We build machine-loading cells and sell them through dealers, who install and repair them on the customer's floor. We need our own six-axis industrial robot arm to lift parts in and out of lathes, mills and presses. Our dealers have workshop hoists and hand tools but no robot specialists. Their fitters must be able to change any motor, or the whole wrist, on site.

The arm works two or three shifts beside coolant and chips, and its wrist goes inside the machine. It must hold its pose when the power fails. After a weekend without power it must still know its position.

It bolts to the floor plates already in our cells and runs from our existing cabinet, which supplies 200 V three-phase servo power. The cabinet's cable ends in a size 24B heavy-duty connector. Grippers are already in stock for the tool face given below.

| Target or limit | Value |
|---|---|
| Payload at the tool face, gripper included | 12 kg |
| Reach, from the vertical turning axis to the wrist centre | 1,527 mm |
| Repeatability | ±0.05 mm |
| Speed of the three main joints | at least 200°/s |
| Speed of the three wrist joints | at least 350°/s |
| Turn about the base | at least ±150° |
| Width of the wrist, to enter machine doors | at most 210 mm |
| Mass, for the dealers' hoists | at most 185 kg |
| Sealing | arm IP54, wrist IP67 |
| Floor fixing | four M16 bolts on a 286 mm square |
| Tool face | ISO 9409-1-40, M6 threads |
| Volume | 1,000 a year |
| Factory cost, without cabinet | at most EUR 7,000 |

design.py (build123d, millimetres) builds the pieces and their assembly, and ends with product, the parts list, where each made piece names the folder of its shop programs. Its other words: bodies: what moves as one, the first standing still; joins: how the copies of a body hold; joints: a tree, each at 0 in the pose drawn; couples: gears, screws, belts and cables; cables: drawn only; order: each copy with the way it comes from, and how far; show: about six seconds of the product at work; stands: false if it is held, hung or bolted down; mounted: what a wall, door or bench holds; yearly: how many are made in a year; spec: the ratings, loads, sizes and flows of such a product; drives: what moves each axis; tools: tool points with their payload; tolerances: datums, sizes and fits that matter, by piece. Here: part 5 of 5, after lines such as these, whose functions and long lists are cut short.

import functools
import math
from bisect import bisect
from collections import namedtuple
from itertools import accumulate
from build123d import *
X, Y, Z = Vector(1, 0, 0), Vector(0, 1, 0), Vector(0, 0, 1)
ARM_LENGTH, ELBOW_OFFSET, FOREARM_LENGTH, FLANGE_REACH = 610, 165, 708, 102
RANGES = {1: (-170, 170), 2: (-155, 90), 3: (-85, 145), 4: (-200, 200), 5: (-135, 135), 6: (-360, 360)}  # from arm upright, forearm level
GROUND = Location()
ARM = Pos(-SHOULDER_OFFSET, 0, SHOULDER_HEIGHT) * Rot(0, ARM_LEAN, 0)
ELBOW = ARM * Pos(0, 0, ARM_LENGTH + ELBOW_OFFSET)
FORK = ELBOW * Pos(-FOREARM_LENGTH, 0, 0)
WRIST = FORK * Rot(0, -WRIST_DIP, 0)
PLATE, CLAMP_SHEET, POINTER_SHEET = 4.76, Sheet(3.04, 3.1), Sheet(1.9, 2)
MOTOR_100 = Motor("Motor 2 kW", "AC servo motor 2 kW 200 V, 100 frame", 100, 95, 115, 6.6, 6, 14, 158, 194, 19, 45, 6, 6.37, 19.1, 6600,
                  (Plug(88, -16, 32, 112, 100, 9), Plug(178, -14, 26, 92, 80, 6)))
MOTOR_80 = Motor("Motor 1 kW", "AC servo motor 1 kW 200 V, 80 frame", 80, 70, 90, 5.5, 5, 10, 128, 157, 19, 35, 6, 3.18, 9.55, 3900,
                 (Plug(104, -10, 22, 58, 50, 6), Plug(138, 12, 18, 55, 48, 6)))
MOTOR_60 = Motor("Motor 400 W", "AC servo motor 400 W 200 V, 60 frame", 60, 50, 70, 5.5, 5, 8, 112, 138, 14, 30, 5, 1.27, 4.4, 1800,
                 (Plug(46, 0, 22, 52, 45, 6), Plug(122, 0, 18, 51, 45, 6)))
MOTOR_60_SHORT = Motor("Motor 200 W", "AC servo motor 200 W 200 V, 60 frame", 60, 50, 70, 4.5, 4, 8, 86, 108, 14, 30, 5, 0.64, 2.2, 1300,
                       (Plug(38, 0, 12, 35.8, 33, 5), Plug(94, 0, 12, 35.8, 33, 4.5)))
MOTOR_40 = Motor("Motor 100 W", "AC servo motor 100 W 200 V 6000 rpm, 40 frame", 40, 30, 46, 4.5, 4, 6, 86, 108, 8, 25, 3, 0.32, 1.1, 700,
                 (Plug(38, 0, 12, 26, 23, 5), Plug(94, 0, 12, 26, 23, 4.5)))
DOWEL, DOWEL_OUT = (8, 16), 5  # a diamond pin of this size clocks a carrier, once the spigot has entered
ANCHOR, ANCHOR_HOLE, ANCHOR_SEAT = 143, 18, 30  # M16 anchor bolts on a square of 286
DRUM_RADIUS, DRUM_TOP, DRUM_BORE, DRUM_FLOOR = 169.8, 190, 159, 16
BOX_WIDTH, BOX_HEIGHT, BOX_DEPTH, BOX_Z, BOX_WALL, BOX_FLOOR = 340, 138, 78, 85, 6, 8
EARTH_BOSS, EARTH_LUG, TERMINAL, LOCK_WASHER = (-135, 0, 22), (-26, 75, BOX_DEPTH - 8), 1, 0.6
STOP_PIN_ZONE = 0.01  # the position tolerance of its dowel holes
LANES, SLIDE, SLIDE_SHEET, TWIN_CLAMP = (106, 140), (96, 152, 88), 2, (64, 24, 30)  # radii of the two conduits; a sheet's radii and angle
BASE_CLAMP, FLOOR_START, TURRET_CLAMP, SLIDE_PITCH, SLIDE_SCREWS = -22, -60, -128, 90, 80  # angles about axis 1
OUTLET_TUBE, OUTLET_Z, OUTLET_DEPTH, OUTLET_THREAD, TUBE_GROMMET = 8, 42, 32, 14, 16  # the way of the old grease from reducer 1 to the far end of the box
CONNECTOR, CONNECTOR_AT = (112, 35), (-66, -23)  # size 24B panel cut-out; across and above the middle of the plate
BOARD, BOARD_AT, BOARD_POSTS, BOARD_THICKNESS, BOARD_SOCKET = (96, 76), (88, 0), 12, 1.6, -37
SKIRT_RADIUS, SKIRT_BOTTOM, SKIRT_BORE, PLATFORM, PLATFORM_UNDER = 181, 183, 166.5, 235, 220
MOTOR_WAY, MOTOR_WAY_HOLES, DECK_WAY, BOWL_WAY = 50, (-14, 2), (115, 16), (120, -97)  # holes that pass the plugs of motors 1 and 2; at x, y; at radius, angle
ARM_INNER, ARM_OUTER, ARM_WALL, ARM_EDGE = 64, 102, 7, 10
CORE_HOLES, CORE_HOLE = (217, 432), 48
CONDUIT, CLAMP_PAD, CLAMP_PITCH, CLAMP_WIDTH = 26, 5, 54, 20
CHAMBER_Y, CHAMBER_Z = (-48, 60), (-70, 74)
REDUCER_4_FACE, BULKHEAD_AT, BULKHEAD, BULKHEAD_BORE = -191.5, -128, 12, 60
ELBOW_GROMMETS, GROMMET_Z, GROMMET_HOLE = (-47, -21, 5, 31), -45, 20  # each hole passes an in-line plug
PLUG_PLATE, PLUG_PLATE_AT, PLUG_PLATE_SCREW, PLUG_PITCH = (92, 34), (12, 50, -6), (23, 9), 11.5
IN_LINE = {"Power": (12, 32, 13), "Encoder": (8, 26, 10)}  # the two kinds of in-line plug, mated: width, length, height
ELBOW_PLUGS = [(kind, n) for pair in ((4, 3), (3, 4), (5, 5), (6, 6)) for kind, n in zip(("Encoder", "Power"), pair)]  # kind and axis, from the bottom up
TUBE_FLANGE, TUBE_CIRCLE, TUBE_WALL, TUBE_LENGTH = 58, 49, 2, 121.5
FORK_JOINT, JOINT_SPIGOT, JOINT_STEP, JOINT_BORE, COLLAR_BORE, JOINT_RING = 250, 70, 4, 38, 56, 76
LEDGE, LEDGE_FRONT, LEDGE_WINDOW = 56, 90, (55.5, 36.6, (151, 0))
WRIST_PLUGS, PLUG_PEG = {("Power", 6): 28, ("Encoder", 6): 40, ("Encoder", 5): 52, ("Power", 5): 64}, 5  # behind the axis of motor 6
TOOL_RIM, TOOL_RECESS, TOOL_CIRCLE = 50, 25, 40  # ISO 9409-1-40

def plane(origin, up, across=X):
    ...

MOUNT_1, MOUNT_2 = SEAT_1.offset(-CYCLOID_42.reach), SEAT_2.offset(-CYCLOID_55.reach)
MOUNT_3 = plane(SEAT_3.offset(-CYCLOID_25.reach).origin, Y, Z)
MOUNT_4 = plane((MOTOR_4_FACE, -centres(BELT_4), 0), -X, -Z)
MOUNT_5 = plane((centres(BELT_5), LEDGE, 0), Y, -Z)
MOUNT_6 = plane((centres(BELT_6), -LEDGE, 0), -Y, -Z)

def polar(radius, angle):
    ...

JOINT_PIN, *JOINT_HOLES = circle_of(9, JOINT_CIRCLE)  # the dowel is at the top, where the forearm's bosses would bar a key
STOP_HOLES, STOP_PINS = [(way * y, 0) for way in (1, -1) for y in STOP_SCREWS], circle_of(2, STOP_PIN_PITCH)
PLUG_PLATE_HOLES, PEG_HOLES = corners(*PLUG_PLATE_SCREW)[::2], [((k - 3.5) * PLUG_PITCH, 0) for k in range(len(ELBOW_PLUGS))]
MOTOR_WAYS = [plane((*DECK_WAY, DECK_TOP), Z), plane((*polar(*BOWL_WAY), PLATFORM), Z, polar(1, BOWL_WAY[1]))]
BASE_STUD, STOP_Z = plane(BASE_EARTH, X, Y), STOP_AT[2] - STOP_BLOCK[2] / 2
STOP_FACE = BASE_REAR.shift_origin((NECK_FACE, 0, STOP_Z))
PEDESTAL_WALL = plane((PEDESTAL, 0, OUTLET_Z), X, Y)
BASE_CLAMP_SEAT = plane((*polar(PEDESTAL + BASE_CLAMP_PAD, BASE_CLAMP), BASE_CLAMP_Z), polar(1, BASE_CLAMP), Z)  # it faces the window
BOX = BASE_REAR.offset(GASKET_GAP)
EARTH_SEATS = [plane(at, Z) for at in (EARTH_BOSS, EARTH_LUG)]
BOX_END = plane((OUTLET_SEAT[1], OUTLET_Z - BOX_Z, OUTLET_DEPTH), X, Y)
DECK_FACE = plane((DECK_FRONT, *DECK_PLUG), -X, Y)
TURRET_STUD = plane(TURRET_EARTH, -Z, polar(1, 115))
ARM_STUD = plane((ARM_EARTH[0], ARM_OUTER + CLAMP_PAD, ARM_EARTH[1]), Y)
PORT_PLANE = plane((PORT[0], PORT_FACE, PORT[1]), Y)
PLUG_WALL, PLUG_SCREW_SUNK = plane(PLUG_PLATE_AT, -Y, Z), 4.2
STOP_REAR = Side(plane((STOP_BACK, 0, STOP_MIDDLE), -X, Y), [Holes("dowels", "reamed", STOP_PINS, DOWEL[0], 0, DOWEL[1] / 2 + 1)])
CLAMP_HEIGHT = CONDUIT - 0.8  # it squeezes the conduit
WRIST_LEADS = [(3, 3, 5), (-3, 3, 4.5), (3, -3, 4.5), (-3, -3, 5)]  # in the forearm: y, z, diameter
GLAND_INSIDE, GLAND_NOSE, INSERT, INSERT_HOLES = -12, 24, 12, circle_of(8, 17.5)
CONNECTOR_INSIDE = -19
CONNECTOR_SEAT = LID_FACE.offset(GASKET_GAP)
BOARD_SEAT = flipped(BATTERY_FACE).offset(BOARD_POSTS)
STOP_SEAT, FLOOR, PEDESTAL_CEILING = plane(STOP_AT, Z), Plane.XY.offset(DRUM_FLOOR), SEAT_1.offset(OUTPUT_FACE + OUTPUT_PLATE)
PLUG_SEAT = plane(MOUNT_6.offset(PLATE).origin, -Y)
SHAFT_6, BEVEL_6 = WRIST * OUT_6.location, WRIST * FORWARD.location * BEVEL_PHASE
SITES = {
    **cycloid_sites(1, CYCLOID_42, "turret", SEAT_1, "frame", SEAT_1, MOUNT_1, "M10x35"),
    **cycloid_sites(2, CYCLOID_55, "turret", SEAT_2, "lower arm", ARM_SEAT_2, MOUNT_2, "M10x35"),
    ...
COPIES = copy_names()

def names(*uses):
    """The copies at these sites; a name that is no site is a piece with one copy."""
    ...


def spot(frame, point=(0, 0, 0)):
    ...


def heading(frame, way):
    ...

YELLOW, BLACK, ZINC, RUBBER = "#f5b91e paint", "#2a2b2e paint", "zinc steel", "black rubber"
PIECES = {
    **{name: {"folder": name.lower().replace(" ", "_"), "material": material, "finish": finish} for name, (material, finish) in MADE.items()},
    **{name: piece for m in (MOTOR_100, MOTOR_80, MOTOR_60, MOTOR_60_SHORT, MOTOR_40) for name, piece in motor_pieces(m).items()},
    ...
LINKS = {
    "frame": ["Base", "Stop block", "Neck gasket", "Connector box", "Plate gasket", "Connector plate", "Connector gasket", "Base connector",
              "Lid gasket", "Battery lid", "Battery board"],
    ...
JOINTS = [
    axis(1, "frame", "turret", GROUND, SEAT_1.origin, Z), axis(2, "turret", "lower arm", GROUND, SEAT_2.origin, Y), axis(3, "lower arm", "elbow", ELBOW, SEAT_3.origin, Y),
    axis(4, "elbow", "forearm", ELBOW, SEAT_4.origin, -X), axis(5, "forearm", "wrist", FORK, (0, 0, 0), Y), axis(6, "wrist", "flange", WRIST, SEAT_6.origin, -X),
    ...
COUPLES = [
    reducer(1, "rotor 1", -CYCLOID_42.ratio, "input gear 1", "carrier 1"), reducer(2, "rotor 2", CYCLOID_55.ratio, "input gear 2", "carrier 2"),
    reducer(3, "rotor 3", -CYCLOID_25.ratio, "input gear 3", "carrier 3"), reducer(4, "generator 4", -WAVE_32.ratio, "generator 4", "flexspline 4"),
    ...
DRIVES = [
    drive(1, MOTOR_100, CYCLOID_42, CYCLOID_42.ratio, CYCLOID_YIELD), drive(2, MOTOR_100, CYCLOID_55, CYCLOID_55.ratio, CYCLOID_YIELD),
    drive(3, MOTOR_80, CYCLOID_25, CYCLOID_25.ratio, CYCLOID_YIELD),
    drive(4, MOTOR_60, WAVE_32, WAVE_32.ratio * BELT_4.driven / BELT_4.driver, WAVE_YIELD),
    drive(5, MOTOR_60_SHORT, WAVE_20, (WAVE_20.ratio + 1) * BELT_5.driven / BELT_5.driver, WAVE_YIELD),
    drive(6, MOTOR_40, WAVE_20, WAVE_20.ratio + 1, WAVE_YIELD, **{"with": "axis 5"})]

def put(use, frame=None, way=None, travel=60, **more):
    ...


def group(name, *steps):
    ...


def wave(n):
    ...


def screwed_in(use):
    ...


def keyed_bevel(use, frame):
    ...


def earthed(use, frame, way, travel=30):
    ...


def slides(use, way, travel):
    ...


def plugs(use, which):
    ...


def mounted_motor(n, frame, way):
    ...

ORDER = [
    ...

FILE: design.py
    group("wrist", put("Tilt housing"), *screwed_in("barrel plugs"), put("tilt seal", WRIST, Y, 15), put("web dowel", WRIST, Y), put(wave(5), WRIST, Y),
          put("web screws", WRIST, -Y, 120), put("support inner ring, support outer ring", WRIST, -Y, 30), put("support seal", WRIST, -Y, 15),
          put("@reducer 6", WRIST, -X, 90), put("Nose ring", WRIST, -X), put("nose screws", WRIST, -X), put("@output ring", WRIST, -X), *screwed_in("black ring screws"),
          put("@tool flange", WRIST, -X), put("flange screws", WRIST, -X)),
    group("trunnion", put("Trunnion"), put("shaft seal", FORK, -Y, 15), put("first inner ring, first outer ring", FORK, Y), put("Bearing spacer", FORK, Y),
          put("second inner ring, second outer ring", FORK, Y), put("Circlip", FORK, Y), put("Pulley shaft", FORK, -Y, 80), *keyed_bevel("driving bevel", SHAFT_6)),
    group("reducer 4", put(f"{wave(4)}, rear seal 4, output seal 4"), put("Cable tube", ELBOW, -X, 140), put("tube screws", ELBOW, -X)),
    group("seal ring", put("Seal ring"), put("nose O-ring", in_place="opened")),
    # The wrist goes in a millimetre clear of the sealant on the cheek, and is then moved onto it. The trunnion is turned as it goes in, so that the spiral teeth enter.
    group("wrist unit", put("Wrist fork"), put("collar grommet", FORK, X, 20),
          put("@wrist", path=[heading(FORK, -Y), heading(FORK, -150 * X)]), put("cheek dowel", FORK, Y, 30), put("cheek pin", FORK, Y, 30), put("cheek screws", FORK, Y, 30),
          put("@trunnion", FORK, -Y, 100, lead=240, at=spot(FORK)), put("trunnion screws", FORK, -Y, 30),
          put("Tilt pulley", FORK, Y, 30), put("tilt pulley screws", FORK, Y, 40), put("@motor 5", FORK, Y, 160), put("plate 5 screws", FORK, Y),
          put("@motor 6", FORK, -Y, 160), put("plate 6 screws", FORK, -Y), put(plugs("wrist", WRIST_PLUGS), FORK, -Y, 40),
          put("Tilt belt, Flange belt", in_place="wound"), *(put(f"cover {n}{part}", FORK, way, 30) for n, way in ((5, Y), (6, -Y)) for part in (" gasket", "", " screws"))),
    # The wrist's leads are drawn through the forearm and the cable tube, one plug after the other, while the collar is still open.
    group("forearm", put("Forearm tube"), put("fork dowel, fork ring", ELBOW, -X, 30), put("@wrist unit", ELBOW, -X),
          *({"put": [name], "path": [heading(ELBOW, X * 64), heading(ELBOW, Vector(0, -y, z))]} for name, (z, y) in zip(COPIES["fork screws"], JOINT_HOLES)),
          put("@reducer 4", ELBOW, X), put("root screws", ELBOW, X, 120), put("@seal ring", ELBOW, X, 120), put("ring screws", ELBOW, X, 100),
          put("roll pulley", ELBOW, X), *screwed_in("roll pulley screws")),
    # The roll belt is hung on the roll pulley through the motor's opening; the motor's pulley has no flange in front, and enters its loop.
    group("elbow", put("Elbow housing"), put("@forearm", ELBOW, -X, 140), put("bulkhead screws", ELBOW, X, 220),
          put("elbow plugs", ELBOW, -Y), put("elbow grommets", ELBOW, -Y), put("Roll belt", in_place="wound"), put("@motor 4", ELBOW, X, 300),
          put("ear washers", ELBOW, X, 160), put("ear screws", ELBOW, X, 160), put("port gland", ELBOW, Y), put("port insert", ELBOW, Y),
          put("Plug plate", ELBOW, X, 100), put("plug plate screws", ELBOW, Y, 20), put(plugs("elbow", ELBOW_PLUGS), path=[heading(ELBOW, -10 * Y), heading(ELBOW, 100 * X)]),
          put("Elbow gasket", ELBOW, X), put("Elbow cover", ELBOW, X), put("hatch screws", ELBOW, X),
          put("@reducer 3", ELBOW, Y, 120), put("case 3 screws", ELBOW, Y), *screwed_in("buffers 3"), *mounted_motor(3, ELBOW, -Y)),
    group("turret", put("Turret"), put("skirt seal", GROUND, -Z, 30), put("@reducer 1", GROUND, -Z, 80), put("case 1 screws", GROUND, -Z), put("dog", GROUND, -Z, 40),
          put("turret grommets", GROUND, Z, 20), put("deck gland", GROUND, -X), *screwed_in("well plug"),
          *earthed("turret earth", GROUND, -Z, 70), *slides("ceiling", -Z, 80), put("ceiling clamp", GROUND, -Z, 80), put("ceiling clamp plate", GROUND, -Z, 80),
          put("ceiling clamp seal", GROUND, Z, 240), put("ceiling clamp washer", GROUND, Z, 240), put("ceiling clamp screw", GROUND, Z, 290)),
    group("lower arm", put("Lower arm"), put("carrier 2 dowel, carrier 3 dowel", ARM, -Y, 30), put("arm plugs", ARM, Y), *earthed("arm earth", ARM, Y)),
    group("battery lid", put("Battery lid"), put("board posts", GROUND, X, 20), put("Battery board", GROUND, -X), put("board screws", GROUND, -X)),
    group("connector plate", put("Connector plate"), put("Connector gasket", GROUND, X), put("Base connector", GROUND, X, 80), put("connector screws", GROUND, X)),
    put("Base"), put("stop dowels", GROUND, X, 30), put("Stop block", GROUND, X), put("stop screws", GROUND, X), put("buffer 1", GROUND, Z, 20),
    *slides("floor", Z, 200), put("carrier 1 dowel", GROUND, Z), put("tube grommet", GROUND, X, 20),
    put("@turret", GROUND, Z, 80), put("carrier 1 screws", GROUND, -Z, 190), put("tube fitting", GROUND, -Z, 190),
    put("base clamp", GROUND, X, 120), put("base clamp screw", GROUND, BASE_CLAMP_SEAT.z_dir, 130), *earthed("base earth", GROUND, X), *mounted_motor(1, GROUND, Z),
    put("@reducer 2", GROUND, Y, 100), put("case 2 screws", GROUND, Y), *screwed_in("buffers 2"), put("@lower arm", GROUND, Y, 120), put("carrier 2 screws", GROUND, Y, 80),
    put("floor plug", GROUND, -Y), *screwed_in("rim plug"), *mounted_motor(2, GROUND, -Y), put("Zero pointer", GROUND, Z, 10), put("pointer screws", GROUND, Z, 20),
    put("@elbow", GROUND, -Y, 120), put("carrier 3 screws", GROUND, Y, 80), put("clamps", GROUND, Y), put("clamp screws", GROUND, Y),
    put("Neck gasket", GROUND, X), put("Connector box", GROUND, X), put("box screws", GROUND, X, 100), *earthed("box earth", GROUND, X, 90),
    put("outer earth washer", GROUND, X, 30), put("outer earth screw", GROUND, X, 30), put("outlet fitting", GROUND, Y, 40), put("Plate gasket", GROUND, X),
    put("@connector plate", GROUND, X, 80), put("plate screws", GROUND, X), put("Lid gasket", GROUND, X), put("@battery lid", GROUND, X), put("battery lid screws", GROUND, X)]
# Each diamond pin is pressed in with its lands square to the line from the spigot or the round dowel that it works with.
# The dowels are m6 but drawn at their holes' size, and the hexagon head of each post, which clinches into the plate, is drawn round
PRESSED = [
    ("board posts", "Battery lid"), ("support seal", "Tilt housing"), ("collar grommet", "Wrist fork"), ("flange seal", "Output ring"), ("tilt seal", "Tilt housing"),
    ("shaft seal", "Trunnion"), ("skirt seal", "Turret"), ("buffer 1", "Stop block"), ("support outer ring", "Tilt housing"),
    ("first inner ring", "Pulley shaft"), ("second inner ring", "Pulley shaft"), ("driving bevel key", "Pulley shaft"), ("driven bevel key", "Bevel shaft"),
    ("fork dowel", "Forearm tube"), ("cheek dowel", "Wrist fork"), ("cheek pin", "Wrist fork"), ("web dowel", "Tilt housing"), ("flange dowel", "Tool flange"),
    ("stop dowels", "Base"), ("carrier 1 dowel", "Base"), ("carrier 2 dowel", "Lower arm"), ("carrier 3 dowel", "Lower arm"),
    ("tube grommet", "Base"), ("turret grommets", "Turret"), ("dog", "Turret"), ("elbow grommets", "Elbow housing")]

# ---- Cables. The controller has a cabinet of its own; all lines end at the base connector.
# Rails: servo power, three phases 200 V from six drives in the cabinet, limited to 20 A for motor 1, 25 A for motor 2, 13 A for motor 3 (40 A contacts),
#   9.5 A for motor 4 and 4 A for motors 5 and 6 (10 A contacts); 24 V from the cabinet's brake outputs, 1 A a brake; 5 V 1 A from the drives for the encoders;
#   3.6 V 0.3 mA from the battery board for their turn counters. Brakes, encoders and screens take the 4 A contacts.
# Each motor has a power cable (U, V, W, earth, brake pair) from its drive, and a screened encoder cable (5 V, data pair, battery) to the same drive's feedback input.
# The cables of motors 1 and 2 share one conduit as far as the turret, and run on to their motors' plugs through holes that pass these.
# Those of motors 3 to 6 share another as far as the elbow, and end at eight in-line plugs behind its hatch, which pass the glands' holes one after the other.
# From there short leads go to motors 3 and 4, and four long ones through axis 4 to the wrist; unplugged, they free the belt of axis 4.
# Motors 5 and 6 have flying leads, whose plugs lie under the side cover of axis 6; each motor comes out with its leads.
# Power and encoder plugs differ in size and poles, and each is coded for its axis: no lead mates with a wrong socket.
# Between the base's clamp and the connector the cables lie loose in a service loop; with that and the loops of the earth wires and the battery lead,
#   the connector plate and the battery lid each come 120 mm away while they are wired.
# In the base both conduits wear spring guards and are greased. They are clamped at both ends of a bend that rolls between slide sheets as axis 1 turns.
# Each drive limits its motor's current and trips on overload. The cabinet watches the axes' limits and speeds; the buffers catch only what it has already braked.
# The stop buttons act in the cabinet: they cut the drives and the 24 V, and the brakes close by their springs.
# Box, base, turret and lower arm each have an earth wire and a screw of their own. Elbow and forearm are earthed by the earth cores of their motors, whose flanges bear on bare metal.
# Each conduit is drawn as one cable, though it is a sleeve round loose ones. At the connector the cables fan out to their contacts
LOOP_LOW, LOOP_HIGH = DRUM_FLOOR + SLIDE_SHEET + TWIN_CLAMP[2] / 2, PLATFORM_UNDER - SLIDE_SHEET - TWIN_CLAMP[2] / 2
LOOP_BEND, CONDUIT_END = -224, TURRET_CLAMP + 6.5  # angles about axis 1
DESCENTS = [(((38, -96, 46), (-1, -0.45, -0.3)), -112), (((36, -121, 66), (-1, -0.62, -0.52)), -128)]  # of each conduit: a station, and the angle at which it reaches the floor
CORES = [[(9, 4.75, -3.3), (6, 3.3, 4.3)], [(6, 3.1, -3.15), (5, 8.8, -3.15), (6, 3.1, 3.15), (4.5, 8.5, 3.15)]]  # pairs of cables in each conduit: diameter, to each side, up
BUNDLE_X, BUNDLE_Z, BUNDLE_BEND, BUNDLE_STACK = 204, BOX_Z + CONNECTOR_AT[1], 34, 6.9


def run(body, frame, *stations):
    """Stations of a cable on one body: a point and the way that the cable runs there."""
    return [[body, spot(frame, point), heading(frame, Vector(way).normalized())] for point, way in stations]


def cable(d, *runs, finish=RUBBER):
    return {"d": d, "finish": finish, "through": [station for part in runs for station in part]}


def round_axis(radius, angle, z, rise=0, way=1):
    """A station that runs round axis 1."""
    return (*polar(radius, angle), z), (*polar(way, angle + 90), rise)


def lane(radius, z, start, end):
    steps = max(1, round(abs(end - start) / 40))
    return [round_axis(radius, start + (end - start) * k / steps, z, way=math.copysign(1, end - start)) for k in range(steps + 1)]


def clamped(radius, z, angle, way):
    """Straight through a twin clamp."""
    along = Vector(*polar(way, angle + 90))
    return [(Vector(*polar(radius, angle), z) + along * end * TWIN_CLAMP[1] / 2, along) for end in (-1, 1)]


def pin(across, up):
    return CONNECTOR_SEAT.from_local_coords((CONNECTOR_AT[0] + across, CONNECTOR_AT[1] + up, CONNECTOR_INSIDE))

def at_base_clamp(k, end):
    """Where a conduit enters (end -1) or leaves (1) the clamp on the pedestal, on its way to the connector."""
    way = -BASE_CLAMP_SEAT.y_dir
    return plane(BASE_CLAMP_SEAT.from_local_coords((LANES[k] - sum(LANES) / 2, 0, TWIN_CLAMP[2] / 2)) + way * end * TWIN_CLAMP[1] / 2, way, -BASE_CLAMP_SEAT.z_dir)


def service_loop(k, d, side, up):
    """A cable from the end of conduit k, out through the window and once round in the box to the connector; the two conduits' cables join in one bundle."""
    x, z, r, way = BUNDLE_X, BUNDLE_Z, BUNDLE_BEND, 2 * k - 1
    bundle = [plane((x - r, -3, z), X, Y), plane((x, r - 3, z), Y, -X), plane((x, 60, z), Y, -X), plane((x, 90, z + 30), Z, -X), plane((x, 60, z + 60), -Y, -X),
              plane((x, 26, z + 60), -Y, -X), plane((x, -15, z + 30), (0, -0.31, -0.95), -X), plane((x, -56, z), -Y, -X), plane((pin(0, 0).X, -56 - r, z), X, -Y)]
    places = [(at_base_clamp(k, 1), 0), (plane((130, -3 - 3 * k, z + 9), (1, 0, -0.25 * k), Y), 13 * way), *((p, BUNDLE_STACK * way) for p in bundle)]
    return cable(d, run("frame", GROUND, *((p.from_local_coords((side, up + lift, 0)), p.z_dir) for p, lift in places)))


def rolling_loop(k):
    """From the clamp on the pedestal down to the floor of the base, along it, up in the bend, and back under the turret to its clamp."""
    radius, bend, (falling, landed) = LANES[k], (LOOP_HIGH - LOOP_LOW) / 2, DESCENTS[k]
    rising = [round_axis(radius, LOOP_BEND - math.degrees(out / radius), LOOP_LOW + bend - down, out / bend, -down / bend) for down, out in (polar(bend, a) for a in (45, 90, 135))]
    return (run("frame", GROUND, *((at_base_clamp(k, end).origin, BASE_CLAMP_SEAT.y_dir) for end in (1, -1)), falling,
                *lane(radius, LOOP_LOW, landed, LOOP_BEND), *rising[:2])
            + run("turret", GROUND, rising[2], *lane(radius, LOOP_HIGH, LOOP_BEND, TURRET_CLAMP - 67), *clamped(radius, LOOP_HIGH, TURRET_CLAMP, 1)))


def outlet(m, k, mount):
    p = m.plugs[k]
    return mount.from_local_coords((p.outlet, p.across, p.size / 2 + 9 - p.along)), -mount.z_dir


def conduit_end(out, up):
    return round_axis(LANES[0] + out, CONDUIT_END, LOOP_HIGH + up)


def turret_cable(k, mount, start, under, way, *stations):
    """From the end of the conduit along the stations under the turret, up through a grommet, and on to its motor."""
    through = way.from_local_coords((MOTOR_WAY_HOLES[k], 0, -2.5)), Z
    return cable(MOTOR_100.plugs[k].cable, run("turret", GROUND, conduit_end(*start), *under, through, *stations, outlet(MOTOR_100, k, mount)))


def through_insert(hole):
    """Out of the conduit, and through one hole of the gland's insert."""
    return [(PORT_PLANE.from_local_coords((*INSERT_HOLES[hole], GLAND_INSIDE + depth)), -Y) for depth in (INSERT, -25)]


MOTORS = {3: (MOTOR_80, MOUNT_3), 4: (MOTOR_60, MOUNT_4), 5: (MOTOR_60_SHORT, MOUNT_5), 6: (MOTOR_40, MOUNT_6)}


def socket_of(plug):
    """The motor that a plug's cable serves, which of its two sockets, and its mount."""
    m, mount = MOTORS[plug[1]]
    return m, list(IN_LINE).index(plug[0]), mount


def elbow_plug_end(plug, way):
    _, length, height = IN_LINE[plug[0]]
    return PLUG_WALL.from_local_coords((PEG_HOLES[ELBOW_PLUGS.index(plug)][0], -way * length / 2, PLATE + height / 2)), X


def port_cable(plug, hole, *stations):
    """The end of the harness: from the gland to its socket on the plug plate."""
    m, k, _ = socket_of(plug)
    return cable(m.plugs[k].cable, run("elbow", ELBOW, *through_insert(hole), *stations, elbow_plug_end(plug, -1)))


def from_elbow_plug(plug):
    """A lead leaves its plug toward the hatch, and turns into the chamber."""
    end, way = elbow_plug_end(plug, 1)
    return [(end, way), (end + Vector(20, -20), -Y)]


def elbow_cable(plug, x, inside, *stations):
    m, k, mount = socket_of(plug)
    return cable(m.plugs[k].cable, run("elbow", ELBOW, *from_elbow_plug(plug), *inside, ((x, CHAMBER_Y[0] + 8, GROMMET_Z), -Y), ((x, CHAMBER_Y[0], GROMMET_Z), -Y),
                                       *stations, outlet(m, k, mount)))


def plug_end(n, way):
    plug, x = list(WRIST_PLUGS.items())[n]
    _, length, height = IN_LINE[plug[0]]
    return PLUG_SEAT.from_local_coords((x, way * length / 2, height / 2)), -Z


def beside_motor_5(n, way):
    """Where a lead passes between motor 5 and the edge of the window, above it (way 1) or below."""
    return (plug_end(n, way)[0].X, 7 - LEDGE, way * 33.2), -way * Y


def wrist_cable(n, *stations):
    """From the elbow's plug through the tube of axis 4, with the tube's length to twist in, through the collar's grommet, and over motor 5 to its plug."""
    tube_end, (y, z, d), start = REDUCER_4_FACE + TUBE_LENGTH, WRIST_LEADS[n], from_elbow_plug(list(WRIST_PLUGS)[n])
    return cable(d, run("elbow", ELBOW, *start, ((PLUG_PLATE_AT[0] + 14, 1, start[0][0].Z), -X), ((tube_end + 4, y, z), -X)),
                 run("forearm", ELBOW, ((REDUCER_4_FACE - 10, y, z), -X)),
                 run("forearm", FORK, ((FORK_JOINT - 11, y, z), -X), *stations, beside_motor_5(n, 1), plug_end(n, 1)))


def flying_lead(n, m, k, mount, way, *stations):
    p = m.plugs[k]
    gland = mount.from_local_coords((p.outlet, 0, -p.along)) - way * (p.size / 2 + 2 * abs(way.Y))
    return cable(p.cable, run("forearm", FORK, plug_end(n, -1), *stations, (gland, way)))


def earth_wire(body, frame, seat, *stations):
    return cable(4, run(body, frame, *stations, (seat.from_local_coords((0, -17, LOCK_WASHER + 3)), seat.y_dir)), finish="green rubber")


CONDUIT_Y, CUFF_WAY = ARM_OUTER + CLAMP_PAD + CLAMP_HEIGHT / 2, Vector(-0.35, 0.45, 1)
CUFF = [(Vector(9, 224, 618) + CUFF_WAY * end, CUFF_WAY) for end in (-5, 5)]
CABLES = [
    cable(CONDUIT, rolling_loop(0)),
    cable(CONDUIT, rolling_loop(1),
          run("turret", GROUND, *lane(LANES[1], LOOP_HIGH, TURRET_CLAMP + 30, -50), ((140, 6, 226), (0.1, 1, 0.5)), ((91, 107, 260), (-1, 0.6, 0.4)),
              (DECK_FACE.from_local_coords((0, 0, GLAND_INSIDE - 2)), -X), (DECK_FACE.from_local_coords((0, 0, GLAND_NOSE)), -X), ((-82, 131, 283), (-1, 0.2, 0.25))),
          run("lower arm", ARM, ((44, 141, -40), (-1.2, -0.2, 1)), ((7, 128, 75), (0.2, -0.1, 1)),
              *(((0, CONDUIT_Y, z + end), Z) for z in CORE_HOLES for end in (-12, 12)), *CUFF),
          run("elbow", ELBOW, ((-27, 238, -104), (-0.9, 0, 1)), ((-65, 197, -39), (-0.1, -1, 0.7)), (PORT_PLANE.from_local_coords((0, 0, GLAND_NOSE)), -Y), (PORT_PLANE.from_local_coords((0, 0, GLAND_INSIDE + INSERT)), -Y))),
    *(service_loop(k, d, way * side, up) for k, cores in enumerate(CORES) for d, side, up in cores for way in (1, -1)),
    turret_cable(0, MOUNT_1, (-4, -7), [round_axis(100, -90, 180), round_axis(100, -30, 200, 0.6)], MOTOR_WAYS[0]),
    turret_cable(1, MOUNT_1, (5, -6), [round_axis(112, -90, 182), round_axis(113, -35, 200, 0.6)], MOTOR_WAYS[0], ((117, 16, 356), Z)),
    turret_cable(0, MOUNT_2, (-4, 2), [round_axis(102, -113, 204)], MOTOR_WAYS[1], ((-46, -92, 272), (-1, 0.4, 0.3)), ((-90, -81, 322), Z), ((-90, -81, 412), Z)),
    turret_cable(1, MOUNT_2, (6, 1), [], MOTOR_WAYS[1], ((-40, -121, 262), -X), ((-92, -106, 274), (-1, 0.7, 0.8)),
                 ((-112, -68, 360), Z), ((-112, -130, 414), (0, -1, 0.1))),
    port_cable(("Encoder", 4), 3, ((-54, 41, -50), (1, -0.1, -0.7))),
    port_cable(("Power", 3), 2, ((-36, 43, -38), X)),
    port_cable(("Encoder", 3), 1, ((-37, 48, -26), (1, -0.4, 0.2))),
    port_cable(("Power", 4), 0, ((-33, 44, -13), (1, -0.5, 0.4))),
    port_cable(("Encoder", 5), 7, ((-38, 42, -6), (1, 0, 0.5))),
    port_cable(("Power", 5), 6, ((-41, 40, 0), (1, -0.2, 0.2))),
    port_cable(("Encoder", 6), 5, ((-62, 41, 4), (0.5, 0, 1))),
    port_cable(("Power", 6), 4, ((-76, 40, 0), (0.1, 0, 1))),
    elbow_cable(("Power", 4), ELBOW_GROMMETS[0], [((26, -2, -13), (-1, 0, -0.1)), ((-27, -8, -34), (-1, -0.4, -0.5))], ((-50.5, -66, GROMMET_Z), -Y)),
    elbow_cable(("Power", 3), ELBOW_GROMMETS[1], [((26, -2, -36), -X)], ((-23, -69, -64), (-0.1, -0.1, -1)), ((-13, -74, -96), (0.2, -0.5, -1))),
    elbow_cable(("Encoder", 3), ELBOW_GROMMETS[2], [((24, -10, -29), (-1, -0.6, -0.5))], ((5, -67, -64), -Z), ((12, -110, -112), (0, -1, -0.25))),
    elbow_cable(("Encoder", 4), ELBOW_GROMMETS[3], [], ((27.5, -66, GROMMET_Z), -Y)),
    wrist_cable(0, ((198, 22, 36), (-1, -0.2, 0.5)), ((148, -13, 37), (-0.2, -1, -0.2))),
    wrist_cable(1, ((201, 6, 45), (-1, 0.5, 0.3)), ((159, -20, 36), (-0.4, -1, 0.3))),
    wrist_cable(2, ((198, -3, 36), (-1, -0.1, 0.3))),
    wrist_cable(3, ((201, -8, 33), (-1, -0.5, 0.9))),
    flying_lead(0, MOTOR_40, 0, MOUNT_6, -X, beside_motor_5(0, -1)),
    flying_lead(1, MOTOR_40, 1, MOUNT_6, -X, beside_motor_5(1, -1), ((154, 11, -34), (-0.2, 1, 0))),
    flying_lead(2, MOTOR_60_SHORT, 1, MOUNT_5, Y),
    flying_lead(3, MOTOR_60_SHORT, 0, MOUNT_5, Y, beside_motor_5(3, -1), ((181, -28, -33), Y)),
    cable(4, run("frame", GROUND, (BOARD_SEAT.from_local_coords((BOARD_SOCKET, 0, BOARD_THICKNESS + 7)), -X), ((226, 51, 103), Z), ((226, 26, 128), -Y), ((226, -50, 128), -Y),
                 ((226, -66, 112), -Z), ((226, -50, 96), Y), ((226, -36, 96), Y), ((226, -22, 82), -Z), (pin(44, 5), X))),
    earth_wire("frame", GROUND, Plane(BOX.location * EARTH_SEATS[0].location), (pin(-50, 0), -X), ((226, -118, 77), Z), ((224, -122, 118), Z), ((223, -137, 133), -Y),
               ((222, -152, 118), -Z), ((224, -150, 61), (-0.2, 0, -1)), ((210, -146, 49), (-1, 0.6, 0))),
    earth_wire("frame", GROUND, BASE_STUD, (pin(-42, 9), -X), ((226, -107, 86), Z), ((226, -104, 122), Z), ((212, -98, 137), (-1, 0.45, 0)), ((198, -90, 122), -Z),
               ((203, -85, 95), (-0.1, 0.2, -1)), ((184, -75, 80), -X)),
    earth_wire("turret", GROUND, TURRET_STUD, conduit_end(4, 8), round_axis(112, -92, 212)),
    # This core leaves the conduit through a sealed hole beside the first clamp
    earth_wire("lower arm", ARM, ARM_STUD, ((CONDUIT / 2 - 2, CONDUIT_Y, CORE_HOLES[0] - 20), (1, -0.1, -0.4))),
    # The conduit's wear ring is drawn as a thick length of it
    cable(CONDUIT + 6, run("lower arm", ARM, *CUFF)),
    # The tube that leads the old grease of reducer 1 out
    cable(OUTLET_TUBE, run("frame", GROUND, (PEDESTAL_CEILING.from_local_coords((0, 0, 8)), -Z), ((0, 0, OUTLET_Z + 50), -Z), ((50, 0, OUTLET_Z), X), (PEDESTAL_WALL.origin, X),
                           ((BOX.origin.X, 0, OUTLET_Z), X), ((BOX.origin.X + OUTLET_DEPTH, OUTLET_DEPTH, OUTLET_Z), Y))
          + run("frame", BOX.location, *((BOX_END.from_local_coords((0, 0, depth)), BOX_END.z_dir) for depth in (-26, -12))), finish="white plastic")]

product = {
    "name": "Six-axis industrial robot arm, 12 kg",
    "yearly": 1000,
    "pieces": PIECES,
    "bodies": {body: names(*pieces, *(use for use, site in SITES.items() if site.body == body)) for body, pieces in LINKS.items()},
    "joins": [*([name, f"{host}-1", "press"] for use, host in PRESSED for name in names(use)),
              [*names("port insert", "port gland"), "press"],
              *([name, f"{host}-1", "snap"] for use, which, host in (("wrist", WRIST_PLUGS, "Flange motor plate"), ("elbow", ELBOW_PLUGS, "Plug plate"))
                for name in names(*plugs(use, which).split(", ")))],
    # Both dowels of the stop block take the blow, so both are round, and their holes are held close.
    "tolerances": {piece: {"features": [{"at": spot(side.location, (*p, -DOWEL[1] / 4)), "d": DOWEL[0], "size": "H7", "position": STOP_PIN_ZONE} for p in STOP_PINS]}
                   for piece, side in (("Base", STOP_FACE), ("Stop block", STOP_REAR.plane))},
    "joints": JOINTS,
    "couples": COUPLES,
    "drives": DRIVES,
    "tools": [{"on": "Tool flange-1", "at": spot(WRIST, (-FLANGE_REACH, 0, 0)), "payload_kg": 12}],
    "cables": CABLES,
    "order": ORDER,
    "show": [
        {"move": {"axis 1": -50, "axis 2": -70, "axis 3": -5, "axis 5": -10}, "seconds": 1.3},
        {"move": {"axis 2": -85, "axis 3": 0, "axis 5": -5, "axis 6": 90}, "seconds": 0.7},
        {"move": {"axis 1": 40, "axis 2": -35, "axis 3": 15, "axis 4": 100, "axis 5": 70, "axis 6": -90}, "seconds": 1.4},
        {"move": {"axis 1": 60, "axis 2": -75, "axis 3": 0, "axis 4": -105, "axis 5": 90, "axis 6": -270}, "seconds": 1.3},
        {"move": {f"axis {n}": 0 for n in RANGES}, "seconds": 1.4}],
    "stands": False,
    "mounted": ["Base-1"],
    # The body is IP54 and the wrist IP67; only the lower number is given
    "spec": {"grams": 164000, "volts": 200, "ip": 54, "mates": [["Tool flange-1", f"PCD {TOOL_CIRCLE}"], ["Base-1", f"holes {2 * ANCHOR}"]]}}
